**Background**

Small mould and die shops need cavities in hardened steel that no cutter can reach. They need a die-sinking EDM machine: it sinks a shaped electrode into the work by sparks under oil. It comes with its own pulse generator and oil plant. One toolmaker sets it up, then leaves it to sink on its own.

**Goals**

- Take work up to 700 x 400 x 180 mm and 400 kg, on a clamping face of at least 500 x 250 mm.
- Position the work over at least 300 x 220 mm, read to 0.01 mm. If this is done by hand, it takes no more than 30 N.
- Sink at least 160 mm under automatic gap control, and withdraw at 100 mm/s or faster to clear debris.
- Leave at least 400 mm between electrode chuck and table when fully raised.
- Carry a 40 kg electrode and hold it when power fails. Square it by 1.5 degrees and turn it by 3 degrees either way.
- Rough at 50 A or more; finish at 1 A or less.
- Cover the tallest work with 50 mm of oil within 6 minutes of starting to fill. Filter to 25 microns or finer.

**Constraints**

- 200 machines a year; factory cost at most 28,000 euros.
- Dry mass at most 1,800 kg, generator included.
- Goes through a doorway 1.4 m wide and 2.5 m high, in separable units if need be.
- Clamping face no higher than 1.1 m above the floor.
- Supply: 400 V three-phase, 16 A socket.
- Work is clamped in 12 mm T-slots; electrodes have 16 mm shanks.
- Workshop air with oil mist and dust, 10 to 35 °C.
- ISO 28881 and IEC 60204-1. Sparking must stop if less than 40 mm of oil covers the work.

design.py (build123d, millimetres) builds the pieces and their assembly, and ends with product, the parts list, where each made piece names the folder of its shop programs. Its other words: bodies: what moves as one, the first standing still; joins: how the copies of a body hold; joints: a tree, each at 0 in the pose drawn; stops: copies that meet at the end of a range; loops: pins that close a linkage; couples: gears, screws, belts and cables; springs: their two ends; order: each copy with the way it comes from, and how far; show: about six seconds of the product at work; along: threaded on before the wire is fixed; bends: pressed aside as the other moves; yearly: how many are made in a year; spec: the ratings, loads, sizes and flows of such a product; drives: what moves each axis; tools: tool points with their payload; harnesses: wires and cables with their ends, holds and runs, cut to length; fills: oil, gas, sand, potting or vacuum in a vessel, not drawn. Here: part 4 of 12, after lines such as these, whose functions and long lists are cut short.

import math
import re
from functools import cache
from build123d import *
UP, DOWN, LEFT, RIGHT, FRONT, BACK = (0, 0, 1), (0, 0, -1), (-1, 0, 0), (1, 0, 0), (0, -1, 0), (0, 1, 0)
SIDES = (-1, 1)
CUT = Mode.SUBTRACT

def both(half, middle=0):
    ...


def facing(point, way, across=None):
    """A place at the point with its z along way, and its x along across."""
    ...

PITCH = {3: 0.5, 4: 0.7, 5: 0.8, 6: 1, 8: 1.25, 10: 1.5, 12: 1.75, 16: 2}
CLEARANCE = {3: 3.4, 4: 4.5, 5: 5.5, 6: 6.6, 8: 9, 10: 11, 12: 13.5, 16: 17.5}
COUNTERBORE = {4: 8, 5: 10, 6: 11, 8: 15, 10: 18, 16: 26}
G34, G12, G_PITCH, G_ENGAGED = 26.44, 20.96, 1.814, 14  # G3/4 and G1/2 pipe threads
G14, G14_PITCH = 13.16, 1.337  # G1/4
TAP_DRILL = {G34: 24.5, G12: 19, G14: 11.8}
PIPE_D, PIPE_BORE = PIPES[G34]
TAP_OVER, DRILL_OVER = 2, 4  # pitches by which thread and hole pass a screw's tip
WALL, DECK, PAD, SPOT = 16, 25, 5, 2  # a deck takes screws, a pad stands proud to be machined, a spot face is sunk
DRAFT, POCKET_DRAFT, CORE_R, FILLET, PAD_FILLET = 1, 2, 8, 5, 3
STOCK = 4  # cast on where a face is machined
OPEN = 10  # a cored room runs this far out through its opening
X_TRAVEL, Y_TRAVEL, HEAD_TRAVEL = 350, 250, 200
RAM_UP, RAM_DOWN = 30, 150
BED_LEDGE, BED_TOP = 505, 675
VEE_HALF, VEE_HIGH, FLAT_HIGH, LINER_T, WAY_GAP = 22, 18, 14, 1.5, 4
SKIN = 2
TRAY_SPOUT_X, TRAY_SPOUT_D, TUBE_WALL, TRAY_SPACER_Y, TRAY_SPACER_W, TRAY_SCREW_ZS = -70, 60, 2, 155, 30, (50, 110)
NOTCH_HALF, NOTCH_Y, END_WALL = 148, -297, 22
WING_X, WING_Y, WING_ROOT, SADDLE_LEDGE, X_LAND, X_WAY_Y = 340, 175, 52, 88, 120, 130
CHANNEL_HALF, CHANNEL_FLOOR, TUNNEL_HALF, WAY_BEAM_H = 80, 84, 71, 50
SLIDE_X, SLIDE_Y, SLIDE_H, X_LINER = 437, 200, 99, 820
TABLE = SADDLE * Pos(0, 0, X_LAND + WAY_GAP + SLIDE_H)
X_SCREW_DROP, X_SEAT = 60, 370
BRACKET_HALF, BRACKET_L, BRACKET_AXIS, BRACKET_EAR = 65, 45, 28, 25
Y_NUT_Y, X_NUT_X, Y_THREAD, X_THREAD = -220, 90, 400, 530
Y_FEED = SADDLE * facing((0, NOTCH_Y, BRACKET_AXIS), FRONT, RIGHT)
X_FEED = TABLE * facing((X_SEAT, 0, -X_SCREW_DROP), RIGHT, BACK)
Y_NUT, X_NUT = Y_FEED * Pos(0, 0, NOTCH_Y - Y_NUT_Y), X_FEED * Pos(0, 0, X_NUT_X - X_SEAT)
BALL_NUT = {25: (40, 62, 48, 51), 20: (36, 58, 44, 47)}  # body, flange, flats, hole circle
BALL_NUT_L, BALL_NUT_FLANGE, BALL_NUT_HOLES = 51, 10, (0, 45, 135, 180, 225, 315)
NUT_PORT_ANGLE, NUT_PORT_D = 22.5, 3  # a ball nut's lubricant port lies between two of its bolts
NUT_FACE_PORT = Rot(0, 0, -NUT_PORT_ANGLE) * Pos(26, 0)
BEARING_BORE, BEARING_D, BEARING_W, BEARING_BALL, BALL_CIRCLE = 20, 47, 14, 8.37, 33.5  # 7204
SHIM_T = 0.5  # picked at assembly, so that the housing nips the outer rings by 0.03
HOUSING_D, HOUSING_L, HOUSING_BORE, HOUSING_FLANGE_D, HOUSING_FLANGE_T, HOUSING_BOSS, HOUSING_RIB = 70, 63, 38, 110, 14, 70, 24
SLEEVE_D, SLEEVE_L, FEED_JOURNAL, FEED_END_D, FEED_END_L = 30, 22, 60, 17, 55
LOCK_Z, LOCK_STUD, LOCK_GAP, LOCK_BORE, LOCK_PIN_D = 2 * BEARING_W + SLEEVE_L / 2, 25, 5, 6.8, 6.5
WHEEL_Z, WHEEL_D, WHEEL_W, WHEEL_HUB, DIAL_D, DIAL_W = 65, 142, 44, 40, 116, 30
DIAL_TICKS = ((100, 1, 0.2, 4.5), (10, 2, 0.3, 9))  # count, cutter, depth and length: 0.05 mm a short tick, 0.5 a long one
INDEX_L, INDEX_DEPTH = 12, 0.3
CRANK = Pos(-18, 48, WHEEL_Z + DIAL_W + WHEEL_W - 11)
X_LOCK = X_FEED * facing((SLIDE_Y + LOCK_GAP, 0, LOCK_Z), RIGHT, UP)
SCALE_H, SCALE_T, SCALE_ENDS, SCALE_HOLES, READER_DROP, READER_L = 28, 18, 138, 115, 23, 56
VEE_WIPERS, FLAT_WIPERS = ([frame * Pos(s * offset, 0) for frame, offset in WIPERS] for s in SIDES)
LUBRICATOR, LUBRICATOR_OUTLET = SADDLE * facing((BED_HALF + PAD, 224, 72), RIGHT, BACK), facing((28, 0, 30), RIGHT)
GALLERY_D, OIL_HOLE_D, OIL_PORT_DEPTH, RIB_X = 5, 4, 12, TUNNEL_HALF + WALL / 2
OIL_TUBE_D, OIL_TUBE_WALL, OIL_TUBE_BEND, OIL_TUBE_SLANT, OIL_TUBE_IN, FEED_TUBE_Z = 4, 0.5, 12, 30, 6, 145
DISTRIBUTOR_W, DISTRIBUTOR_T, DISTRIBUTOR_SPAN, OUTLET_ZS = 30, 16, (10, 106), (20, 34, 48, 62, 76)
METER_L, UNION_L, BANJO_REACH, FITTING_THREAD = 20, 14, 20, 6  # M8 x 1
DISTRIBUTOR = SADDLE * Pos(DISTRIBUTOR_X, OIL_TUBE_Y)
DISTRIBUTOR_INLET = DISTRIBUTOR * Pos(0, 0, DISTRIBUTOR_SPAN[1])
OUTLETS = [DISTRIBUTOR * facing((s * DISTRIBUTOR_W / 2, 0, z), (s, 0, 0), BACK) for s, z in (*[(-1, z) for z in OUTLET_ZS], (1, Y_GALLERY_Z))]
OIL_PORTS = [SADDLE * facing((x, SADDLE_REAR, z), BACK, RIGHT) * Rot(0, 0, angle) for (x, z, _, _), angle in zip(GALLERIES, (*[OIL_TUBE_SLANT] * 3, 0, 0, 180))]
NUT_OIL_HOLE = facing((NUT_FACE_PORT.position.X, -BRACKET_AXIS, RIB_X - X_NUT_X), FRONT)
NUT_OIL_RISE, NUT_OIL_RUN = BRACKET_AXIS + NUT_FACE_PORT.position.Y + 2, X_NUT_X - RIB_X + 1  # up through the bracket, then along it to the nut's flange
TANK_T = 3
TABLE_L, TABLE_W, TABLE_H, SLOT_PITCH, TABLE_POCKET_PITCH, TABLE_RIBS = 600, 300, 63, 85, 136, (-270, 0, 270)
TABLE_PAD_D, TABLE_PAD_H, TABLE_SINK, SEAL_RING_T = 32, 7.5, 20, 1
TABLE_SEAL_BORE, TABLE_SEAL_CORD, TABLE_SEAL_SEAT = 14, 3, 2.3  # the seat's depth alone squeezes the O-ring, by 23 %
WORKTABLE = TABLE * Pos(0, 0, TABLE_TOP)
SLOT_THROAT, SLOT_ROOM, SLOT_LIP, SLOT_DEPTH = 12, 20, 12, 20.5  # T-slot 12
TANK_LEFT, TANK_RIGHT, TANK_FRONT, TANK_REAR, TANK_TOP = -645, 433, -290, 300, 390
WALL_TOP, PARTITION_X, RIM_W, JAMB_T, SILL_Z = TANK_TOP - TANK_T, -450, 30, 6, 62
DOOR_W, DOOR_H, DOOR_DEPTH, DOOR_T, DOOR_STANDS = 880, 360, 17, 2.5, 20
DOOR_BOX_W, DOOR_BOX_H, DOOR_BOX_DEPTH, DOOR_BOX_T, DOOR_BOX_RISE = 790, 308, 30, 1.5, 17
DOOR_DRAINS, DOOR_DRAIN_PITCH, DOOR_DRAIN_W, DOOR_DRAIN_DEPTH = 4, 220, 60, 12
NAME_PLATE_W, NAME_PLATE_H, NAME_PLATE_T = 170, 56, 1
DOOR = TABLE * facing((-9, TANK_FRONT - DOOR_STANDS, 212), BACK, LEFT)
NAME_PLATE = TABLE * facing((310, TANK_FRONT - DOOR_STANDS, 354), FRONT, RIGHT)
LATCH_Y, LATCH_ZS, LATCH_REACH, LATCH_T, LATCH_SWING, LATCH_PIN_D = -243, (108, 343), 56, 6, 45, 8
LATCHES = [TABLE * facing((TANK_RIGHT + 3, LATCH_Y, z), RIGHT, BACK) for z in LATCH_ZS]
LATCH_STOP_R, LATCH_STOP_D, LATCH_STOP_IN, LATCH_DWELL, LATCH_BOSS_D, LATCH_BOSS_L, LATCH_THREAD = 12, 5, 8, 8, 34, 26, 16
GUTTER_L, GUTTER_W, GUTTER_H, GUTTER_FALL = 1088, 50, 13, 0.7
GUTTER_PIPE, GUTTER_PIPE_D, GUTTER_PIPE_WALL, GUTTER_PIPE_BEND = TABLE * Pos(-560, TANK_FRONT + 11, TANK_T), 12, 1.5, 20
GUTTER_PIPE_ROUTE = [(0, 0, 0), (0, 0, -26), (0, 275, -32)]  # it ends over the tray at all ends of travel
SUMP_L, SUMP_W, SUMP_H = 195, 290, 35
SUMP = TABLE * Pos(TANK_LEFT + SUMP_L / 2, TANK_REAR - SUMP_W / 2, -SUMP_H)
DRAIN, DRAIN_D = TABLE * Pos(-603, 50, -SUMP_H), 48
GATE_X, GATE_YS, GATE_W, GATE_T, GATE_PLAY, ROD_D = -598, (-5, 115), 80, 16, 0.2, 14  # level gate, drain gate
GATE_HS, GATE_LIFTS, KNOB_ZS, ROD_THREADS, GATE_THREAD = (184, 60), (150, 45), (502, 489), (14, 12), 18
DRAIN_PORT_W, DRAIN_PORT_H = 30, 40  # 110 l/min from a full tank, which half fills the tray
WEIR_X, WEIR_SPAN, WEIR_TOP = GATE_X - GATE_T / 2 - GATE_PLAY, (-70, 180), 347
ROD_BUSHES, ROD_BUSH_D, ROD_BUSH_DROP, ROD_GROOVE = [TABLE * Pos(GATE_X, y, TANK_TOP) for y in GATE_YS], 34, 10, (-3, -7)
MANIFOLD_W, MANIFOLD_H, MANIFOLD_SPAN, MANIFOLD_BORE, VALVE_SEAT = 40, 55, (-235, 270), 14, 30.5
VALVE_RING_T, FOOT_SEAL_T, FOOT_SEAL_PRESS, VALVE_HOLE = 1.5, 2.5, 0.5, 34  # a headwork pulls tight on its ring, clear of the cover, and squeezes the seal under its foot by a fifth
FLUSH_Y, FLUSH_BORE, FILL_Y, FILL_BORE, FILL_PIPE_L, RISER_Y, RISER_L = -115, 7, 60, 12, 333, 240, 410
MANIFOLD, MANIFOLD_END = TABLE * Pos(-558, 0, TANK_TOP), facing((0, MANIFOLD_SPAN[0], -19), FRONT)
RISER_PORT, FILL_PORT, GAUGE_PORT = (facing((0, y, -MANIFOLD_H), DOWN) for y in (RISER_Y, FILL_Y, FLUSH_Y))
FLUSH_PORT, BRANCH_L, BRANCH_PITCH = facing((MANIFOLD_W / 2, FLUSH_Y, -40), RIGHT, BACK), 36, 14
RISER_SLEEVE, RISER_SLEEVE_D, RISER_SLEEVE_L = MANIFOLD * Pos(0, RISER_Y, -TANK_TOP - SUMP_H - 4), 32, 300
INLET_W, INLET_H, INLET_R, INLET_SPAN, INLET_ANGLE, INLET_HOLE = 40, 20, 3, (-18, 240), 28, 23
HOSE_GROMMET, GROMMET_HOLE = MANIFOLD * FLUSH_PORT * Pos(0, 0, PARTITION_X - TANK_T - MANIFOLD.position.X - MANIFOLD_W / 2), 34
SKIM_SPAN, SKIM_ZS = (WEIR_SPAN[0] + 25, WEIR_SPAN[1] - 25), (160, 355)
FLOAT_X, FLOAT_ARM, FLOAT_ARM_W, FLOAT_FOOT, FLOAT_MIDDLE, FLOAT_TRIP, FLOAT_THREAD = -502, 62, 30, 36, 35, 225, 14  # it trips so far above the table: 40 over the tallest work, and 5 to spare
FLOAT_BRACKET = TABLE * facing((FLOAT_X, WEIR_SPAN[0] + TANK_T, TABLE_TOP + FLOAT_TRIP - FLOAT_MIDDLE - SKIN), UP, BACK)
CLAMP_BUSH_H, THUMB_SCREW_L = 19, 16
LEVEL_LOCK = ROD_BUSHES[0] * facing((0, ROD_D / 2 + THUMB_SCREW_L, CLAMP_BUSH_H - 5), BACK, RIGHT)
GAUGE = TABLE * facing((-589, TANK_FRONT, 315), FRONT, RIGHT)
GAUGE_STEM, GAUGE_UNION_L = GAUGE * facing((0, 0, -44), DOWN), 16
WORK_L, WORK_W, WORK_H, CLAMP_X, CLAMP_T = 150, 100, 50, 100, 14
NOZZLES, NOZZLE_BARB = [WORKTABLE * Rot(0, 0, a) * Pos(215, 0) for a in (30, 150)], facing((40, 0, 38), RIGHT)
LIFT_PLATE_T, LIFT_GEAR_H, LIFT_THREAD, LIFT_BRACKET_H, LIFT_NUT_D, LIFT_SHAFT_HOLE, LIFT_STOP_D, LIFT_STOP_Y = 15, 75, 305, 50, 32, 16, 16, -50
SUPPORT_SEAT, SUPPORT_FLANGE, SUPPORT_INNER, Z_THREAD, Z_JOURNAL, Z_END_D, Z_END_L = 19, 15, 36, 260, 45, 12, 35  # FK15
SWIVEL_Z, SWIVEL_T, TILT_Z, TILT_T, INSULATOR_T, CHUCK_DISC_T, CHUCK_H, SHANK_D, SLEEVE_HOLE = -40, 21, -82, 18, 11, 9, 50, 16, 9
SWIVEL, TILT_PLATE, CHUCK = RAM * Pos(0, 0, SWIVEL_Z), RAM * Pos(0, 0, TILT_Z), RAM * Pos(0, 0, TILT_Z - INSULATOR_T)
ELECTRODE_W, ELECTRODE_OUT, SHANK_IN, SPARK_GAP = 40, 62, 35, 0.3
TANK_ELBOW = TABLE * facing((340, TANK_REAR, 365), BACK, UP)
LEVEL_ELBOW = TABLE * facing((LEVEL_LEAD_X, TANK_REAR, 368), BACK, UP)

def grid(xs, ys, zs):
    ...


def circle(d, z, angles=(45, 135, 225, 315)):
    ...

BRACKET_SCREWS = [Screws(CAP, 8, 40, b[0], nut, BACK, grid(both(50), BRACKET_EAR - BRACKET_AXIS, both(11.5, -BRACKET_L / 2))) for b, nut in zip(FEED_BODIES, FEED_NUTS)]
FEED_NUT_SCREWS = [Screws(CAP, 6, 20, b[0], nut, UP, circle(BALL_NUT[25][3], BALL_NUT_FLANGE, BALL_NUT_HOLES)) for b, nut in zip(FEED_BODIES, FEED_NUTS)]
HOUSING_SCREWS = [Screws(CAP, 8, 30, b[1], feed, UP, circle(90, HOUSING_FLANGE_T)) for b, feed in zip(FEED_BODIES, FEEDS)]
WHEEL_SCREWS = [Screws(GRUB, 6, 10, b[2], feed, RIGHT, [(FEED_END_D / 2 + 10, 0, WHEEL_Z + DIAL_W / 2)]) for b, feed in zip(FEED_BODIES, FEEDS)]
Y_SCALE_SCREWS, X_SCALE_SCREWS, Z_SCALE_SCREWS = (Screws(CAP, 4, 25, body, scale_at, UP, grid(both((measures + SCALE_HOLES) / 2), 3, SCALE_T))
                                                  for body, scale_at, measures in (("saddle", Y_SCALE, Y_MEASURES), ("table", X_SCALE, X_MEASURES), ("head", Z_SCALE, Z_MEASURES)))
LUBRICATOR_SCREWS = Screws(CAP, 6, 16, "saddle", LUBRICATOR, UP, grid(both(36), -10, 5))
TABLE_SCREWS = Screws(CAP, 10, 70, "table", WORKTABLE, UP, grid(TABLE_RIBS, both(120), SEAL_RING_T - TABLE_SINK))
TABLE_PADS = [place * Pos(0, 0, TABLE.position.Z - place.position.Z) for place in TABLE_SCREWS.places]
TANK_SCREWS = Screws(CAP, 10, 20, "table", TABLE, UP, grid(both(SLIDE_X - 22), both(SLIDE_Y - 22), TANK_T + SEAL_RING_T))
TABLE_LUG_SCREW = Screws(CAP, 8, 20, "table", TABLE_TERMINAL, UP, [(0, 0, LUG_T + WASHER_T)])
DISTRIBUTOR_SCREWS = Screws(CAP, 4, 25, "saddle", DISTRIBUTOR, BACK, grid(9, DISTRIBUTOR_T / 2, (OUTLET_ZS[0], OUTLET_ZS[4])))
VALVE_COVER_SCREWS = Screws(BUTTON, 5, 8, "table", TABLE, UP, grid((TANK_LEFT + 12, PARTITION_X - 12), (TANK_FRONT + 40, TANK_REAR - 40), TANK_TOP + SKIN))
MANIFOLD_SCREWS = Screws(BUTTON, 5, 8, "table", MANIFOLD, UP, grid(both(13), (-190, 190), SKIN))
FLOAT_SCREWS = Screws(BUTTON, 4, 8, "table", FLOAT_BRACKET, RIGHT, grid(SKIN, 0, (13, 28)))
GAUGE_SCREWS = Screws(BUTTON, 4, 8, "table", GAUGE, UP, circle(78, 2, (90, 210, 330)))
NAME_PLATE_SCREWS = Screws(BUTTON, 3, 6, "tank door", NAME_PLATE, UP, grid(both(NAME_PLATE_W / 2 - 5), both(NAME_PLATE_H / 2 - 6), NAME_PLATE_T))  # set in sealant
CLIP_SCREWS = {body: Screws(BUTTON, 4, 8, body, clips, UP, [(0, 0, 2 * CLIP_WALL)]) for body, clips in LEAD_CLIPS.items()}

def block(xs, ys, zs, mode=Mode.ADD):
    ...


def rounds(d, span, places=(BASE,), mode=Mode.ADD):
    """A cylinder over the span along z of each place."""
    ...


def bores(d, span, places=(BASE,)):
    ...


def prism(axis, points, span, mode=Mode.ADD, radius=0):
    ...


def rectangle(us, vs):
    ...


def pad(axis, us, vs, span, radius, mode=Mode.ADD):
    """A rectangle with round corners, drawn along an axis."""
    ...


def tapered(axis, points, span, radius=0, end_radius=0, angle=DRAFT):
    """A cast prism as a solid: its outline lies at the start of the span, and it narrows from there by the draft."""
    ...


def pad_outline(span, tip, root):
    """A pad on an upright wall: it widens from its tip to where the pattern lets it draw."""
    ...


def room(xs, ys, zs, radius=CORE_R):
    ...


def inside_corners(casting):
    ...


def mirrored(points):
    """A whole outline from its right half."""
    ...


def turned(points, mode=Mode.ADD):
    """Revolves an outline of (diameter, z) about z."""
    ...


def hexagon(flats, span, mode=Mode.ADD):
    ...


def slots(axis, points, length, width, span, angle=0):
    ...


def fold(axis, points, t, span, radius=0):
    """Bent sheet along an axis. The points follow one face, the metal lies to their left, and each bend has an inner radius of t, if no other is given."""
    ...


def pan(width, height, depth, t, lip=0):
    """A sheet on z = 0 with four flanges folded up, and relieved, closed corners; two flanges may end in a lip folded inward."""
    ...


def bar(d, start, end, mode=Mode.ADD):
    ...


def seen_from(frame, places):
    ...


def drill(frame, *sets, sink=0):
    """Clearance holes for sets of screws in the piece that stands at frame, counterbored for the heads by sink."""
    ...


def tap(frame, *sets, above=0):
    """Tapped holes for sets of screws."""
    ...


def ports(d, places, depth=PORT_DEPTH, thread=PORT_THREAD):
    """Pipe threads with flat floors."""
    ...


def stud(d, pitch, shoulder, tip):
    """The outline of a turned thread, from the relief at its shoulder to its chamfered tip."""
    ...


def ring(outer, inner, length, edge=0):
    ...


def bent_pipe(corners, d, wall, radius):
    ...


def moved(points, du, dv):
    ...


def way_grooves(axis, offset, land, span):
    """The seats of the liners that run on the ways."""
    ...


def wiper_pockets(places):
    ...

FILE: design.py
SLIDE_OUTLINE = [(x, y) for y, x in mirrored([(SLIDE_Y, -SLIDE_X), (SLIDE_Y, SLIDE_X), (CHANNEL_HALF, SLIDE_X), (CHANNEL_HALF, X_SEAT + PAD + 1)])]
SLIDE_PADS = [pad_outline(both(10, place.position.X), -SLIDE_H, STOCK) for place in X_SCALE_SCREWS.places]
SLIDE_RIBS = (-SLIDE_X + 18, *TABLE_RIBS, SLIDE_X - 18)
X_STOPS = (X_NUT_X - BRACKET_L - X_TRAVEL / 2, X_NUT_X + X_TRAVEL / 2)


def x_slide_body():
    """The slide's outside as cast, ways down, with the tunnel of its screw."""
    left_stop, right_stop, half, roof = X_STOPS[0] + SPOT, X_STOPS[1] - SPOT, TUNNEL_HALF - SPOT, (-SLIDE_H, -WALL)
    tunnel = mirrored([(TUNNEL_HALF, WALL - SLIDE_X), (TUNNEL_HALF, left_stop - WALL), (25, left_stop - WALL), (25, left_stop), (half, left_stop),
                       (half, right_stop), (50, right_stop), (50, X_SEAT - END_WALL)])  # its shoulders stop on the nut's bracket
    with BuildPart() as slide:
        add(tapered("Z", SLIDE_OUTLINE, (STOCK, -X_SCREW_DROP - HOUSING_FLANGE_D / 2), FILLET))
        with BuildPart(mode=Mode.INTERSECT):
            block(both(SLIDE_X), both(SLIDE_Y), (-SLIDE_H, STOCK))
            prism("Y", [(X_SEAT - END_WALL, -SLIDE_H), (X_SEAT - END_WALL + 4, -SLIDE_H - 20), (X_SEAT + 20, -SLIDE_H - 20), (X_SEAT + 20, -SLIDE_H)], both(HOUSING_FLANGE_D / 2))
            for s in SIDES:  # belly behind the bearing housing
                prism("X", [(s * 42, -SLIDE_H), (s * 60, -SLIDE_H), (s * 60, -SLIDE_H - 20), (s * 14, -SLIDE_H - 20)], both(2 * END_WALL, X_SEAT), CUT)
        with BuildPart():
            for outline in SLIDE_PADS:
                prism("Y", outline, (SLIDE_Y - PAD, SLIDE_Y + DECK))
            add(tapered("Z", rectangle(both(SLIDE_X), both(SLIDE_Y + PAD + STOCK + 2)), (STOCK, -SLIDE_H)), mode=Mode.INTERSECT)
        fillet(inside_corners(slide.part).filter_by_position(Axis.Y, SLIDE_Y - PAD, SLIDE_Y), FILLET)
        add(tapered("Z", [(x, y) for y, x in tunnel], roof, FILLET, FILLET - 1, POCKET_DRAFT), mode=CUT)
    return slide.part


def x_slide_rooms():
    with BuildPart() as rooms:
        for s in SIDES:
            for left, right, floor in zip(SLIDE_RIBS, SLIDE_RIBS[1:], (-62, -62, -62, -48)):  # the lock pin passes under the last
                add(room((left + 16, right - 16), (s * (TUNNEL_HALF + WALL + 6 * (floor > -X_SCREW_DROP)), s * (SLIDE_Y - WALL)), (floor, OPEN + CORE_R)))
    return rooms.part


def make_x_slide():
    with BuildPart() as slide:
        add(x_slide_body())
        add(x_slide_rooms(), mode=CUT)
        block(both(SLIDE_X), (-SLIDE_Y, SLIDE_Y + PAD), (-2 * SLIDE_H, 0), Mode.INTERSECT)  # the top, and the scale's pads
        block((X_SEAT, SLIDE_X), both(CHANNEL_HALF - FILLET), (-2 * SLIDE_H, 0), CUT)  # seat of the bearing housing
        pad("Z", X_STOPS, both(TUNNEL_HALF), (-SLIDE_H, -WALL - 10), 6, CUT)
        way_grooves("X", X_WAY_Y, -SLIDE_H - WAY_GAP, both(SLIDE_X))
        wiper_pockets(seen_from(TABLE, VEE_WIPERS[2:] + FLAT_WIPERS[2:]))
        bores(HOUSING_BORE, (-END_WALL - OPEN, 0), seen_from(TABLE, [X_FEED]))
        bores(LOCK_BORE, (-SLIDE_Y, 0), seen_from(TABLE, [X_LOCK]))
        bores(8, (-LOCK_STUD - 4, 0), seen_from(TABLE, [X_LOCK]))
        tap(TABLE, HOUSING_SCREWS[1], X_SCALE_SCREWS, TABLE_SCREWS, TANK_SCREWS)  # the tank's four holes take the lifting eyes
    return slide.part


BRACKET_OUTLINE = mirrored([(BRACKET_HALF, -BRACKET_AXIS - PAD), (BRACKET_HALF, BRACKET_EAR - BRACKET_AXIS + SPOT + 1), (34, BRACKET_EAR - BRACKET_AXIS + SPOT + 1), (34, 30)])


def make_nut_bracket():
    with BuildPart() as bracket:
        add(tapered("Z", BRACKET_OUTLINE, (0, -BRACKET_L), FILLET - 1))
        block(both(BRACKET_HALF), (-2 * BRACKET_AXIS, -BRACKET_AXIS), (-BRACKET_L, 0), CUT)
        bores(BALL_NUT[25][0], (-BRACKET_L, 0))  # nut housing 25
        bores(OIL_HOLE_D, (-NUT_OIL_RISE, 0), [NUT_OIL_HOLE])
        bores(NUT_PORT_D, (-NUT_OIL_RUN, 0), [NUT_FACE_PORT])
        drill(Y_NUT, BRACKET_SCREWS[0], sink=PAD)
        tap(Y_NUT, FEED_NUT_SCREWS[0])
    return bracket.part


def ball_screw(d, threaded, journal_d, journal, end_d, end, key_w, key_l, key_at):
    """The shoulder lies on z = 0, the ball thread below it, the journal and the keyed end above."""
    top = journal + end
    with BuildPart() as screw:
        turned([(0, -threaded), (d - 2, -threaded), (d, 1 - threaded), (d, 0), (journal_d, 0), (journal_d, journal), (end_d, journal), (end_d, top - 0.5), (end_d - 1, top), (0, top)])
        slots("Y", [(0, key_at.position.Z)], key_l, key_w, (key_at.position.Y, end_d), 90)
    return screw.part


FEED_KEY, Z_KEY, LIFT_KEY = Pos(0, FEED_END_D / 2 - 3, 92), Pos(0, Z_END_D / 2 - 2.5, 68), Pos(0, 4.5, -LIFT_GEAR_H / 2)


def make_feed_screw(threaded):
    return ball_screw(25, threaded, BEARING_BORE, FEED_JOURNAL, FEED_END_D, FEED_END_L, 5, 32, FEED_KEY)


def rim_port(d, side=1):
    return Rot(0, 0, side * NUT_PORT_ANGLE) * facing((BALL_NUT[d][1] / 2, 0, BALL_NUT_FLANGE / 2), RIGHT)


def make_ball_nut(d, port=None):
    body, flange, flats, holes = BALL_NUT[d]
    with BuildPart() as nut:
        rounds(flange, (0, BALL_NUT_FLANGE))
        block(both(flange), both(flats / 2), (0, BALL_NUT_FLANGE), Mode.INTERSECT)
        rounds(body, (BALL_NUT_FLANGE - BALL_NUT_L, 0))
        bores(d + 0.4, both(BALL_NUT_L))
        bores(CLEARANCE[6], (0, BALL_NUT_FLANGE), circle(holes, 0, BALL_NUT_HOLES))
        if port == "rim":
            bores(6, (-7, 0), [rim_port(d)])
            bores(NUT_PORT_D, (-flange / 2, 0), [rim_port(d)])
        if port == "face":
            bores(NUT_PORT_D + 0.5, (0, BALL_NUT_FLANGE / 2 + 2), [NUT_FACE_PORT])
            bores(NUT_PORT_D, (-flange / 2, -5), [rim_port(d, -1)])
    return nut.part


HOUSING_LOCK, HOUSING_STEP = facing((HOUSING_BOSS, 0, LOCK_Z), RIGHT), HOUSING_L - INDEX_L


def bearing_housing_body():
    """It parts at the flange's face; the rib takes the lock and carries an index for the dial at each end."""
    with BuildPart() as housing:
        turned([(0, 0), (HOUSING_FLANGE_D, 0), (HOUSING_FLANGE_D - 1, HOUSING_FLANGE_T + SPOT), (HOUSING_D, HOUSING_FLANGE_T + SPOT), (HOUSING_D - 2, HOUSING_L), (0, HOUSING_L)])
        add(tapered("Z", rectangle((-DIAL_D / 2 - 3, HOUSING_BOSS + 3), both(HOUSING_RIB / 2)), (0, HOUSING_L)))
        fillet(inside_corners(housing.part), PAD_FILLET)
    return housing.part


def make_bearing_housing():
    with BuildPart() as housing:
        add(bearing_housing_body())
        prism("Y", [(HOUSING_BOSS, 0), (HOUSING_BOSS + PAD, 0), (HOUSING_BOSS + PAD, HOUSING_L), (DIAL_D / 2, HOUSING_L), (DIAL_D / 2, HOUSING_STEP), (HOUSING_BOSS, HOUSING_STEP)], both(HOUSING_RIB), CUT)
        block((-HOUSING_BOSS, -DIAL_D / 2), both(HOUSING_RIB), (0, HOUSING_L), CUT)
        for s in SIDES:
            slots("X", [(0, HOUSING_L)], INDEX_L + 5, 1, (s * (DIAL_D / 2 - INDEX_DEPTH), s * HOUSING_BOSS), 90)
        bores(BEARING_D, (0, 2 * BEARING_W + SHIM_T))  # housing seat 7204
        bores(HOUSING_BORE, (0, HOUSING_L))
        bores(LOCK_BORE, (-HOUSING_BOSS, 0), [HOUSING_LOCK])
        bores(8, (-LOCK_STUD, 0), [HOUSING_LOCK])
        drill(Y_FEED, HOUSING_SCREWS[0], sink=2 * PAD)
    return housing.part


def make_lock_sleeve():
    return ring(SLEEVE_D, BEARING_BORE + 0.05, SLEEVE_L, 0.5)


def make_lock_pin(reach):
    """Brass pin between a clamping lever's stud and the sleeve on the screw."""
    return ring(LOCK_PIN_D, 0, reach + LOCK_GAP - LOCK_STUD - SLEEVE_D / 2, 0.5)


def make_clamping_lever(stud):
    with BuildPart() as lever:
        turned([(0, -stud), (8, -stud), (8, 0), (13, 0), (13, 6), (18.5, 6), (18.5, 23), (15, 26), (0, 26)])
        prism("Y", [(0, 12), (63, 32), (63, 39), (0, 25)], both(5.5), radius=2.5)
    return lever.part


def make_handwheel():
    top = DIAL_W + WHEEL_W
    x, y, z = CRANK.position - Vector(0, 0, WHEEL_Z)
    with BuildPart() as wheel:
        turned([(0, 0), (WHEEL_HUB, 0), (WHEEL_HUB, DIAL_W), (DIAL_D - 8, DIAL_W), (WHEEL_D, DIAL_W + 16), (WHEEL_D, top), (0, top)])
        fillet(wheel.edges().filter_by(GeomType.CIRCLE).group_by(SortBy.RADIUS)[-1], 8)
        bores(FEED_END_D, (0, FEED_JOURNAL + FEED_END_L - WHEEL_Z))  # keyed hub 17
        block(both(2.5), (0, FEED_END_D / 2 + 2.3), (0, FEED_JOURNAL + FEED_END_L - WHEEL_Z), CUT)
        pad("Z", both(10.1, x), (y - 88, y + 10), (z - 10, top), 2, CUT)  # the handle folds into it
        rounds(6, both(11), [facing((x, y, z), RIGHT)])
        tap(Y_FEED * Pos(0, 0, WHEEL_Z), WHEEL_SCREWS[0], above=3)
    return wheel.part


def make_folding_handle():
    with BuildPart() as handle:
        turned([(0, 6), (14, 6), (15, 20), (20, 55), (20, 76), (14, 82), (0, 82)])
        rounds(20, both(10), [facing((0, 0, 0), RIGHT)])
        block(both(10), both(10), (0, 12))
        bores(6.1, both(10), [facing((0, 0, 0), RIGHT)])
        fillet(handle.edges().filter_by(GeomType.CIRCLE).filter_by(lambda e: abs(e.radius - 7) < 0.01).sort_by(Axis.Z)[-1], 3)
    return handle.part


DIAL_HOLES = [facing(Vector(way) * DIAL_D / 2 + Vector(0, 0, DIAL_W / 2), way) for way in (BACK, RIGHT)]


def make_feed_dial():
    with BuildPart() as dial:
        add(ring(DIAL_D, WHEEL_HUB + 0.05, DIAL_W))
        for count, cutter, depth, length in DIAL_TICKS:
            bores(cutter, (0, length), PolarLocations((DIAL_D + cutter) / 2 - depth, count).locations)
        bores(6, (-DIAL_D / 2, 0), DIAL_HOLES[:1])
        bores(CLEARANCE[6], (-DIAL_D / 2, 0), DIAL_HOLES[1:])  # a key reaches the wheel's set screw
    return dial.part


def make_scale(measures):
    with BuildPart() as housing:
        block(both((measures + SCALE_ENDS) / 2), both(SCALE_H / 2), (0, SCALE_T))
        chamfer(housing.edges().filter_by(Axis.X).group_by(Axis.Z)[-1], 2)
        block(both(measures / 2 + 14), (-SCALE_H / 2, -7), both(1.5, SCALE_T / 2), CUT)
        bores(CLEARANCE[4], (0, SCALE_T), grid(both((measures + SCALE_HOLES) / 2), 3, 0))
    return housing.part


def make_reading_head():
    with BuildPart() as head:
        block(both(28), both(8), (0, SCALE_T))
        block(both(11), (8, 14), both(1.2, SCALE_T / 2))
        bores(CLEARANCE[4], (0, SCALE_T), grid(both(20), 0, 0))
    return head.part


def make_lubricator():
    with BuildPart() as pump:
        pad("Z", both(44), (-22, 12), (0, 5), 5)
        pad("Y", both(28), (2, 66), (-40, 28), 8)
        bar(10, (0, 28, 40), (0, 40, 40))
        bar(10, (0, 40, 25), (0, 40, 95))  # hand lever
        bores(8, (-FITTING_THREAD - 2, 0), [LUBRICATOR_OUTLET])
        drill(LUBRICATOR, LUBRICATOR_SCREWS)
    return pump.part


def make_oil_distributor():
    with BuildPart() as distributor:
        block(both(DISTRIBUTOR_W / 2), both(DISTRIBUTOR_T / 2), DISTRIBUTOR_SPAN)
        bores(7, (OUTLET_ZS[0] - 4, DISTRIBUTOR_SPAN[1]))
        bores(7, (-DISTRIBUTOR_W / 2, 0), seen_from(DISTRIBUTOR, OUTLETS))
        bores(8, (-FITTING_THREAD - 2, 0), seen_from(DISTRIBUTOR, [*OUTLETS, DISTRIBUTOR_INLET]))  # M8 x 1
        drill(DISTRIBUTOR, DISTRIBUTOR_SCREWS)
    return distributor.part


def tube_socket(length):
    """A compression nut on a hexagon that stands on z = 0."""
    hexagon(10, (0, length - 8))
    rounds(8, (length - 8, length - 6))
    hexagon(8, (length - 6, length))
    bores(OIL_TUBE_D, (length - OIL_TUBE_IN, length))


def make_tube_fitting(length, bore):
    with BuildPart() as fitting:
        tube_socket(length)
        rounds(8, (-FITTING_THREAD, 0))
        bores(bore, (-FITTING_THREAD, length))
    return fitting.part


def make_banjo_eye():
    neck = [facing((0, 0, DISTRIBUTOR_T / 2), RIGHT)]
    with BuildPart() as eye:
        rounds(11, (0, DISTRIBUTOR_T - 2))
        rounds(7, (0, BANJO_REACH), neck)
        bores(6.1, (0, DISTRIBUTOR_T))
        bores(8, both(2, DISTRIBUTOR_T / 2))
        bores(2.5, (0, BANJO_REACH), neck)
        bores(OIL_TUBE_D, (BANJO_REACH - OIL_TUBE_IN, BANJO_REACH), neck)
    return eye.part


def make_hollow_screw():
    with BuildPart() as screw:
        rounds(6, (-8, DISTRIBUTOR_T - 2))
        hexagon(10, (DISTRIBUTOR_T - 2, DISTRIBUTOR_T + 2))
        bores(2.5, (-8, DISTRIBUTOR_T / 2 + 2))
        bores(2, both(3), [facing((0, 0, DISTRIBUTOR_T / 2), RIGHT)])
    return screw.part


def oil_route(k):
    """The corners of the tube from a metering unit to its port: level at first, then up the slant."""
    start, end = (OUTLETS[k] * Pos(0, 0, METER_L - OIL_TUBE_IN)).position, (OIL_PORTS[k] * Pos(BANJO_REACH - OIL_TUBE_IN, 0, DISTRIBUTOR_T / 2)).position
    rise = round(end.Z - start.Z, 6)
    return [start, end + Vector(rise / math.tan(math.radians(OIL_TUBE_SLANT)), 0, -rise), end] if rise else [start, end]


UNIONS = [LUBRICATOR * LUBRICATOR_OUTLET, DISTRIBUTOR_INLET, MANIFOLD * GAUGE_PORT]
PUMP_END, INLET_END = ((union * Pos(0, 0, UNION_L - OIL_TUBE_IN)).position for union in UNIONS[:2])
OIL_ROUTES = {
    "Y vee tube": oil_route(0), "X vee tube": oil_route(1), "Y screw tube": oil_route(2), "Short oil tube": oil_route(3),
    "Oil feed tube": [PUMP_END, Vector(PUMP_END.X, INLET_END.Y, PUMP_END.Z), *[Vector(end.X, INLET_END.Y, BED_TOP + FEED_TUBE_Z) for end in (PUMP_END, INLET_END)], INLET_END],
}


def make_oil_tube(name):
    """Copper tube from its first corner."""
    return bent_pipe([corner - OIL_ROUTES[name][0] for corner in OIL_ROUTES[name]], OIL_TUBE_D, OIL_TUBE_WALL, OIL_TUBE_BEND)


# ---------------------------------------------------------------- worktable and what stands on it
T_SLOT = mirrored([(SLOT_ROOM / 2, -SLOT_DEPTH), (SLOT_ROOM / 2, -SLOT_LIP), (SLOT_THROAT / 2, -SLOT_LIP), (SLOT_THROAT / 2, -0.5), (SLOT_THROAT / 2 + 1.5, 1)])  # T-slot 12


def worktable_pockets():
    with BuildPart() as pockets:
        with GridLocations(TABLE_POCKET_PITCH, 104, 4, 2):
            add(tapered("Z", rectangle(both(60), both(44)), (-TABLE_H - OPEN, -SLOT_DEPTH - WALL), 12, CORE_R, POCKET_DRAFT))
    return pockets.part


def make_worktable():
    """It is lifted by eyes in its T-slots."""
    with BuildPart() as table:
        block(both(TABLE_L / 2), both(TABLE_W / 2), (-TABLE_H, 0))
        add(worktable_pockets(), mode=CUT)
        for y in (-SLOT_PITCH, 0, SLOT_PITCH):
            prism("X", moved(T_SLOT, y, 0), both(TABLE_L / 2), CUT)
        drill(WORKTABLE, TABLE_SCREWS)
        bores(COUNTERBORE[10], (-SEAL_RING_T, TABLE_SINK), seen_from(WORKTABLE, TABLE_SCREWS.places))
        tap(WORKTABLE, TABLE_LUG_SCREW)
    return table.part


def make_table_pad(stock=0):
    """Six are ground as a set and welded tight into the tank's floor; the table stands on them, and an O-ring in each seals its screw's hole."""
    seat_d, seat, top = TABLE_SEAL_BORE + 2 * TABLE_SEAL_CORD, TABLE_PAD_H - TABLE_SEAL_SEAT, TABLE_PAD_H + stock
    with BuildPart() as boss:
        turned([(CLEARANCE[10], -stock), (TABLE_PAD_D, -stock), (TABLE_PAD_D, top), (seat_d, top), (seat_d, seat), (CLEARANCE[10], seat)])
    return boss.part


def make_workpiece():
    floor = (CHUCK.position - WORKTABLE.position).Z - CHUCK_H - ELECTRODE_OUT - RAM_DOWN - SPARK_GAP
    with BuildPart() as work:
        block(both(WORK_L / 2), both(WORK_W / 2), (0, WORK_H))
        pad("Z", both(ELECTRODE_W / 2 + SPARK_GAP), both(ELECTRODE_W / 2 + SPARK_GAP), (floor, WORK_H), 5, CUT)
    return work.part


def make_t_nut():
    with BuildPart() as nut:
        prism("X", mirrored([(9, -7), (9, 0), (5.8, 0), (5.8, 7)]), both(10))
        bores(10, both(7))
    return nut.part


def make_work_clamp():
    """A strap whose heel stands on the table."""
    with BuildPart() as clamp:
        prism("Y", [(-40, WORK_H), (35, WORK_H), (35, 0), (50, 0), (50, WORK_H + CLAMP_T), (-28, WORK_H + CLAMP_T), (-40, WORK_H + 5)], both(15))
        slots("Z", [(0, 0)], 30, 11, (WORK_H, WORK_H + CLAMP_T))
    return clamp.part


def make_magnetic_base():
    with BuildPart() as base:
        pad("Z", both(25), both(20), (0, 50), 3)
        rounds(14, (-15, 0), [NOZZLE_BARB])  # push-in fitting
        bores(5, (-43, 0), [NOZZLE_BARB])
        bores(5, (NOZZLE_BARB.position.Z - 3, 50))
    return base.part


def make_flushing_nozzle():
    reach, links = 65, 11
    points = [(0, 0, 50), *[(reach * (math.cos(a) - 1), 0, 75 + reach * math.sin(a)) for a in (math.radians(14 * k) for k in range(links))]]
    with BuildPart() as hose:
        for start, end in zip(points, points[1:]):
            bar(10, start, end)
        with Locations(*points[1:]):
            Sphere(7.5)
        with Locations(facing(points[-1], Vector(points[-1]) - Vector(points[-2]))):
            Cone(5.5, 2.5, 35, align=(Align.CENTER, Align.CENTER, Align.MIN))
            bores(3, (0, 35))
        for start, end in zip(points, points[1:]):
            bar(4, start, end, CUT)
        with Locations(*points[1:]):
            Sphere(3, mode=CUT)
    return hose.part


# ---------------------------------------------------------------- work tank
def make_tank_floor():
    with BuildPart() as floor:
        pad("Z", (TANK_LEFT, TANK_RIGHT), (TANK_FRONT, TANK_REAR), (0, TANK_T), 2)
        pad("Z", (TANK_LEFT + 10, PARTITION_X - 15), (WEIR_SPAN[1] + 10, TANK_REAR - 15), (0, TANK_T), 8, CUT)  # into the sump
        pad("Z", (TANK_LEFT + 9, WEIR_X - 9), (TANK_REAR - SUMP_W + 10, WEIR_SPAN[1]), (0, TANK_T), 6, CUT)
        bores(TABLE_PAD_D, (0, TANK_T), seen_from(TABLE, TABLE_PADS))  # the table's pads stand through these on the slide: the floor bears only the oil
        bores(GUTTER_PIPE_D, (-TANK_T, 0), seen_from(TABLE, [GUTTER_PIPE]))
        drill(TABLE, TANK_SCREWS)
    return floor.part


def make_tank_wall():
    with BuildPart() as wall:
        fold("Z", [(TANK_RIGHT, TANK_FRONT + JAMB_T), (TANK_RIGHT, TANK_REAR), (TANK_LEFT, TANK_REAR), (TANK_LEFT, TANK_FRONT)], TANK_T, (TANK_T, WALL_TOP))
        bores(LATCH_BOSS_D, (-10, 0), seen_from(TABLE, LATCHES))
        bores(16.5, (-TANK_T, 0), seen_from(TABLE, [TANK_ELBOW, LEVEL_ELBOW]))
    return wall.part


def make_tank_partition():
    with BuildPart() as wall:
        block((-TANK_T, 0), (TANK_FRONT, TANK_REAR - TANK_T), (TANK_T, WALL_TOP))
        block((-TANK_T, 0), SKIM_SPAN, (TANK_T, 35), CUT)  # the tank drains here, and the inlet duct passes
        pad("X", SKIM_SPAN, SKIM_ZS, (-TANK_T, 0), 10, CUT)  # the bath's hot top layer leaves here, past the float, for the level gate
        bores(GROMMET_HOLE, (0, TANK_T), seen_from(TABLE * Pos(PARTITION_X, 0), [HOSE_GROMMET]))
    return wall.part


def make_door_frame():
    with BuildPart() as frame:
        block((PARTITION_X, TANK_RIGHT), (0, JAMB_T), (TANK_T, WALL_TOP))
        pad("Y", (PARTITION_X + RIM_W, TANK_RIGHT - RIM_W), (SILL_Z, TANK_TOP + 20), (0, JAMB_T), 10, CUT)
    return frame.part


def make_gauge_panel():
    """Front of the valve compartment, welded tight all round; the gutter drains by its own pipe, in front of the set-back foot."""
    with BuildPart() as panel:
        fold("X", [(TANK_FRONT, WALL_TOP), (TANK_FRONT, 50), (TANK_FRONT + 22, 50), (TANK_FRONT + 22, TANK_T)], TANK_T, (TANK_LEFT + TANK_T, PARTITION_X - TANK_T))
        bores(64, both(5), seen_from(TABLE, [GAUGE]))
        tap(TABLE, GAUGE_SCREWS)
    return panel.part

def make_tank_rim():
    with BuildPart() as rim:
        pad("Z", (TANK_LEFT, TANK_RIGHT), (TANK_FRONT, TANK_REAR), (0, TANK_T), 2)
        pad("Z", (PARTITION_X + RIM_W, TANK_RIGHT - RIM_W), (TANK_FRONT - 20, TANK_REAR - RIM_W), (0, TANK_T), 10, CUT)
        pad("Z", (TANK_LEFT + 22, PARTITION_X - 22), (TANK_FRONT + 22, TANK_REAR - 22), (0, TANK_T), 10, CUT)
        tap(TABLE * Pos(0, 0, WALL_TOP), VALVE_COVER_SCREWS)
    return rim.part


def make_weir_box():
    outer, open_side = WEIR_X - TANK_T, PARTITION_X - TANK_T
    with BuildPart() as box:
        fold("Z", [(open_side, WEIR_SPAN[1]), (outer, WEIR_SPAN[1]), (outer, WEIR_SPAN[0]), (open_side, WEIR_SPAN[0])], TANK_T, (TANK_T, WEIR_TOP))
        block((outer, WEIR_X), both(GATE_W / 2 - 10, GATE_YS[0]), (TANK_T + GATE_HS[0], WEIR_TOP), CUT)  # overflow
        block((outer, WEIR_X), both(DRAIN_PORT_W / 2, GATE_YS[1]), (TANK_T, TANK_T + DRAIN_PORT_H), CUT)  # drain port
        block(both(MANIFOLD_W / 2 + 2, MANIFOLD.position.X), WEIR_SPAN, (TANK_TOP - MANIFOLD_H - 1, WEIR_TOP), CUT)
        tap(TABLE, CLIP_SCREWS["table"], FLOAT_SCREWS)
    return box.part


GUIDE_L = WEIR_TOP - TANK_T - 4


def make_gate_guide():
    face, edge = GATE_T / 2 + GATE_PLAY, GATE_W / 2 + GATE_PLAY
    with BuildPart() as guide:
        fold("Z", [(face + SKIN, edge - 12), (face + SKIN, edge + SKIN), (-face, edge + SKIN)], SKIN, both(GUIDE_L / 2))
    return guide.part


def make_gate(k):
    with BuildPart() as gate:
        block(both(GATE_T / 2), both(GATE_W / 2), (0, GATE_HS[k]))
        chamfer(gate.edges().filter_by(Axis.Z).group_by(Axis.X)[-1], 2)
        bores(8, (GATE_HS[k] - GATE_THREAD - TAP_OVER * PITCH[8], GATE_HS[k]))
    return gate.part


def stop_pin_z(k):
    """Height over a gate's foot of the pin that ends its lift under the bush."""
    return TANK_TOP - ROD_BUSH_DROP - GATE_LIFTS[k] - 2 - TANK_T


ROD_LS = [knob - TANK_T - gate for knob, gate in zip(KNOB_ZS, GATE_HS)]


def make_gate_rod(k):
    length, foot, top = ROD_LS[k], -ROD_THREADS[0], ROD_LS[k] + ROD_THREADS[1]
    with BuildPart() as rod:
        turned([(0, foot), *reversed(stud(8, PITCH[8], 0, foot)), (ROD_D - 1, 0), (ROD_D, 0.5), (ROD_D, length - 2), (ROD_D - 2, length), *stud(8, PITCH[8], length, top), (0, top)])
        bores(4, both(ROD_D), [facing((0, 0, stop_pin_z(k) - GATE_HS[k]), BACK)])
    return rod.part


def make_ball_knob():
    with BuildPart() as knob:
        with Locations((0, 0, 13)):
            Sphere(16)
        block(both(16), both(16), (-5, 0), CUT)
        bores(8, (0, 14.5))
    return knob.part


def make_rod_bush(top=6):
    """Guides a gate's rod; the O-ring in its groove wipes the rod and drags on it."""
    bore, groove, (upper, lower) = ROD_D + 0.2, ROD_D + 4.8, ROD_GROOVE
    with BuildPart() as bush:
        turned([(bore, -ROD_BUSH_DROP), *reversed(stud(24, 1.5, SKIN, -ROD_BUSH_DROP)), (ROD_BUSH_D, SKIN), (ROD_BUSH_D, top - 1), (ROD_BUSH_D - 2, top), (bore, top),
                (bore, upper), (groove, upper), (groove, lower), (bore, lower)])
    return bush.part


def make_clamp_bush():
    """A thumb screw in its collar locks the level gate's rod."""
    with BuildPart() as bush:
        add(make_rod_bush(CLAMP_BUSH_H))
        bores(5, (-THUMB_SCREW_L - ROD_D / 2, 0), seen_from(ROD_BUSHES[0], [LEVEL_LOCK]))
    return bush.part


def make_thumb_screw():
    with BuildPart() as screw:
        turned([(0, -THUMB_SCREW_L), (4, -THUMB_SCREW_L), (5, 0.5 - THUMB_SCREW_L), (5, 0), (20, 0), (20, 4), (0, 4)])
        bores(1.5, (0, 4), circle(20.5, 0, range(0, 360, 15)))
    return screw.part


def make_valve_cover():
    frame = TABLE * Pos(0, 0, TANK_TOP)
    with BuildPart() as cover:
        pad("Z", (TANK_LEFT + 1, PARTITION_X - 1), (TANK_FRONT + 1, TANK_REAR - 1), (0, SKIN), 3)
        bores(24.5, both(SKIN), seen_from(frame, ROD_BUSHES))
        bores(VALVE_HOLE, (0, SKIN), grid(MANIFOLD.position.X, (FLUSH_Y, FILL_Y), 0))
        drill(frame, VALVE_COVER_SCREWS, MANIFOLD_SCREWS)
    return cover.part


VALVE_PORTS = [Pos(0, y) for y in (FLUSH_Y, FILL_Y)]


def make_manifold():
    """The riser feeds a gallery along it; each valve's foot seals on a seat under the gallery."""
    with BuildPart() as manifold:
        block(both(MANIFOLD_W / 2), MANIFOLD_SPAN, (-MANIFOLD_H, 0))
        bores(MANIFOLD_BORE, (MANIFOLD_SPAN[0] - RISER_Y, 0), [MANIFOLD_END])
        bores(TAP_DRILL[G12], (10 - MANIFOLD_H, 0), [RISER_PORT])
        ports(G34, [RISER_PORT])
        ports(G12, [MANIFOLD_END, FILL_PORT])
        ports(G12, VALVE_PORTS, VALVE_SEAT)
        ports(G14, [FLUSH_PORT], 13, 10)
        bores(FILL_BORE, (-MANIFOLD_H, 0), [FILL_PORT])
        bores(FLUSH_BORE, (-MANIFOLD_H, 0), [GAUGE_PORT])
        bores(FLUSH_BORE - 1, (-MANIFOLD_W / 2, 0), [FLUSH_PORT])
        bores(8, (-FITTING_THREAD - 2, 0), [GAUGE_PORT])  # M8 x 1
        tap(MANIFOLD, MANIFOLD_SCREWS)
    return manifold.part


VALVE_FOOT, VALVE_WINDOWS = FOOT_SEAL_T - FOOT_SEAL_PRESS - VALVE_SEAT - VALVE_RING_T, [facing((0, 0, MANIFOLD_END.position.Z - VALVE_RING_T), BACK)]


def valve_headwork():
    hexagon(27, (0, 4))
    rounds(G12, (-13, 0))
    rounds(16, (VALVE_FOOT, -13))
    rounds(18, (VALVE_FOOT, VALVE_FOOT + 2))


def make_flush_valve():
    with BuildPart() as valve:
        valve_headwork()
        turned([(0, VALVE_FOOT), (5, VALVE_FOOT), (5, -27), (7, -26), (10, -26), (10, -14), (8, -14), (8, 4), (0, 4)], CUT)
        bores(7, both(8), VALVE_WINDOWS)
    return valve.part


def make_fill_valve():
    with BuildPart() as valve:
        valve_headwork()
        turned([(0, VALVE_FOOT), (10, VALVE_FOOT), (10, -28), (13.1, -28), (13.1, -13), (8.1, -13), (8.1, 4), (0, 4)], CUT)
        bores(8, both(8), VALVE_WINDOWS)
    return valve.part


def make_flush_knob():
    with BuildPart() as knob:
        turned([(0, -28), (3, -28), (7, -26), (7, -16), (8, -16), (8, 8), (24, 8), (24, 28), (18, 32), (0, 32)])
        bores(4, (8, 32), circle(26, 0, range(0, 360, 45)))
    return knob.part


def make_fill_lever():
    """With its hollow plug, whose windows open after a quarter turn."""
    with BuildPart() as lever:
        turned([(0, -15), (10, -15), (10, -28), (13, -28), (13, -13), (8, -13), (8, 6), (0, 6)])
        bores(8, both(8), [Rot(0, 0, 90) * VALVE_WINDOWS[0]])
        pad("Z", both(9), (-10, 90), (6, 11), 6)
    return lever.part


def make_flush_branch():
    with BuildPart() as branch:
        rounds(G14, (-7, 0))
        hexagon(16, (0, 6))
        pad("Z", both(BRANCH_PITCH), both(BRANCH_PITCH / 2), (6, BRANCH_L), 6)
        bores(6, (-7, 12))
        slots("Z", [(0, 0)], BRANCH_PITCH + 8, 8, (10, 16))
        bores(6, (16, BRANCH_L), grid(both(BRANCH_PITCH / 2), 0, 0))
    return branch.part


def make_gauge_union():
    with BuildPart() as union:
        tube_socket(GAUGE_UNION_L)
        hexagon(17, (-10, 4))
        bores(G14, (-10, 0))
        bores(3, (0, GAUGE_UNION_L))
    return union.part


def make_float_bracket():
    with BuildPart() as bracket:
        fold("Y", [(0, FLOAT_FOOT), (0, 0), (FLOAT_ARM + 14, 0)], SKIN, both(FLOAT_ARM_W / 2))
        bores(10.5, (0, SKIN), [(FLOAT_ARM, 0)])
        drill(FLOAT_BRACKET, FLOAT_SCREWS)
    return bracket.part


def make_level_switch():
    """It stands still in the weir box, so it trips at one height wherever the level gate is set; float and thermostat lie in the oil that is skimmed off the bath."""
    middle = FLOAT_MIDDLE
    with BuildPart() as switch:
        hexagon(17, (0, 5))
        rounds(10, (-FLOAT_THREAD, 0))
        rounds(8, (5, middle + 26))
        rounds(28, both(14, middle))  # float
        rounds(14, (middle + 22, middle + 24))  # its stop
    return switch.part


def make_dial_face(d, hole=2, ticks=21, arc=283.5):
    """A dial on z = 0 with its ticks."""
    with BuildPart() as face:
        add(ring(d, hole, 1))
        with PolarLocations(d / 2 - 4, ticks, -45, arc):
            block(both(2.5), both(0.3), (0.7, 1), CUT)
    return face.part


def make_pointer(length):
    with BuildPart() as pointer:
        turned([(0, -1), (2, -1), (2, 0), (5, 0), (5, 1.5), (0, 1.5)])
        prism("Z", mirrored([(1.2, -7), (0.4, length)]), (0.7, 1.3))
    return pointer.part


def make_gauge_case():
    with BuildPart() as case:
        turned([(0, -30), (3, -30), (3, -44), (G14, -44), (G14, -28), (63, -28), (63, 0), (88, 0), (88, 2), (69, 2), (68, 7), (65, 9), (60, 9), (60, 2), (0, 2)])
        drill(GAUGE, GAUGE_SCREWS)
    return case.part


SUMP_SECTION = [(-SUMP_L / 2, SUMP_H), (-SUMP_L / 2, 0), (SUMP_L / 2, 0), (SUMP_L / 2, SUMP_H)]


def make_sump():
    with BuildPart() as sump:
        fold("Y", SUMP_SECTION, SKIN, both(SUMP_W / 2 - SKIN))
        bores(DRAIN_D, (0, SKIN), seen_from(SUMP, [DRAIN]))
        bores(RISER_SLEEVE_D, (0, RISER_SLEEVE_L), seen_from(SUMP, [RISER_SLEEVE]))
    return sump.part


def make_sump_end():
    with BuildPart() as end:
        prism("Y", SUMP_SECTION, both(SKIN / 2))
        fillet(end.edges().filter_by(Axis.Y).group_by(Axis.Z)[0], 2 * SKIN)
    return end.part


def make_riser_sleeve():
    """Welded into the sump, it stands above any oil there: the riser passes without a seal."""
    return ring(RISER_SLEEVE_D, RISER_SLEEVE_D - 2 * TUBE_WALL, RISER_SLEEVE_L)


def make_gutter_pipe():
    return bent_pipe(GUTTER_PIPE_ROUTE, GUTTER_PIPE_D, GUTTER_PIPE_WALL, GUTTER_PIPE_BEND)


def make_inlet_duct():
    """The fill pipe dips into it; it sends the filtered oil along the floor of the work space, round the back of the table."""
    with BuildPart() as duct:
        for wall, mode in ((0, Mode.ADD), (TUBE_WALL, CUT)):
            pad("X", both(INLET_W / 2 - wall), both(INLET_H / 2 - wall), INLET_SPAN, INLET_R - wall, mode)
        bores(INLET_HOLE, (0, INLET_H / 2))
    return duct.part


def make_inlet_duct_end():
    with BuildPart() as end:
        pad("X", both(INLET_W / 2), both(INLET_H / 2), (-SKIN, 0), INLET_R)
    return end.part


def make_drain_spout():
    return ring(DRAIN_D, DRAIN_D - 2 * TUBE_WALL, 30)


def make_grommet(t):
    """Its lower lip is a cone, which is pushed through the hole."""
    lip = GROMMET_HOLE + 5
    with BuildPart() as grommet:
        turned([(PIPE_D, -3), (GROMMET_HOLE, -3), (lip - 2, -1), (lip - 2, 0), (GROMMET_HOLE, 0), (GROMMET_HOLE, t), (lip, t), (lip, t + 3), (PIPE_D, t + 3)])
    return grommet.part


def make_drain_hose():
    """Corrugated hose that hangs from its cuff on z = 0 and sweeps toward +x."""
    cuff, sweep_angle, ribs = 28, 40, 24
    with BuildLine(Plane.XZ) as line:
        upper = JernArc((0, -cuff), (0, -1), 290, sweep_angle)
        JernArc(upper @ 1, upper % 1, 70, -sweep_angle)
    path = Wire(line.line.edges())
    planes = [Plane(origin=(0, 0, z), z_dir=DOWN, x_dir=BACK) for z in (0, -cuff)]
    planes += [Plane(origin=path @ (k / 2 / ribs), z_dir=path % (k / 2 / ribs), x_dir=BACK) for k in range(1, 2 * ribs + 1)]
    with BuildPart() as hose:
        add(Solid.make_loft([Wire.make_circle(30 if k % 2 == 0 and k else 26, plane) for k, plane in enumerate(planes)], ruled=True))
        add(Solid.make_loft([Wire.make_circle(DRAIN_D / 2, plane) for plane in (planes[0], *planes[1::2])], ruled=True), mode=CUT)
    return hose.part


def make_gutter():
    with BuildPart() as gutter:
        fold("X", [(-GUTTER_W, GUTTER_H), (-GUTTER_W, 0), (0, 0)], SKIN, (0, GUTTER_L))
    return gutter.part


def make_gutter_end():
    with BuildPart() as end:
        pad("X", (-GUTTER_W, 0), (0, GUTTER_H), (0, SKIN), 1)
    return end.part


def make_tank_door():
    with BuildPart() as door:
        pan(DOOR_W, DOOR_H, DOOR_DEPTH, DOOR_T)
        bores(LATCH_PIN_D, (-10, 0), seen_from(DOOR, [latch * Pos(-LATCH_REACH, 0) for latch in LATCHES]))
        tap(DOOR, NAME_PLATE_SCREWS)
    return door.part


def make_door_stiffener():
    """Welded by its rim inside the door, it closes a box that gasket and oil bow by 0.1. Notches drain it below and vent it above, so it empties with the bath."""
    with BuildPart() as stiffener:
        pan(DOOR_BOX_W, DOOR_BOX_H, DOOR_BOX_DEPTH, DOOR_BOX_T)
        slots("Y", [((k - (DOOR_DRAINS - 1) / 2) * DOOR_DRAIN_PITCH, DOOR_BOX_DEPTH) for k in range(DOOR_DRAINS)], DOOR_DRAIN_W, 2 * DOOR_DRAIN_DEPTH, both(DOOR_BOX_H / 2))
    return stiffener.part


def make_name_plate():
    with BuildPart() as plate:
        pad("Z", both(NAME_PLATE_W / 2), both(NAME_PLATE_H / 2), (0, NAME_PLATE_T), 2)
        drill(NAME_PLATE, NAME_PLATE_SCREWS)
    return plate.part
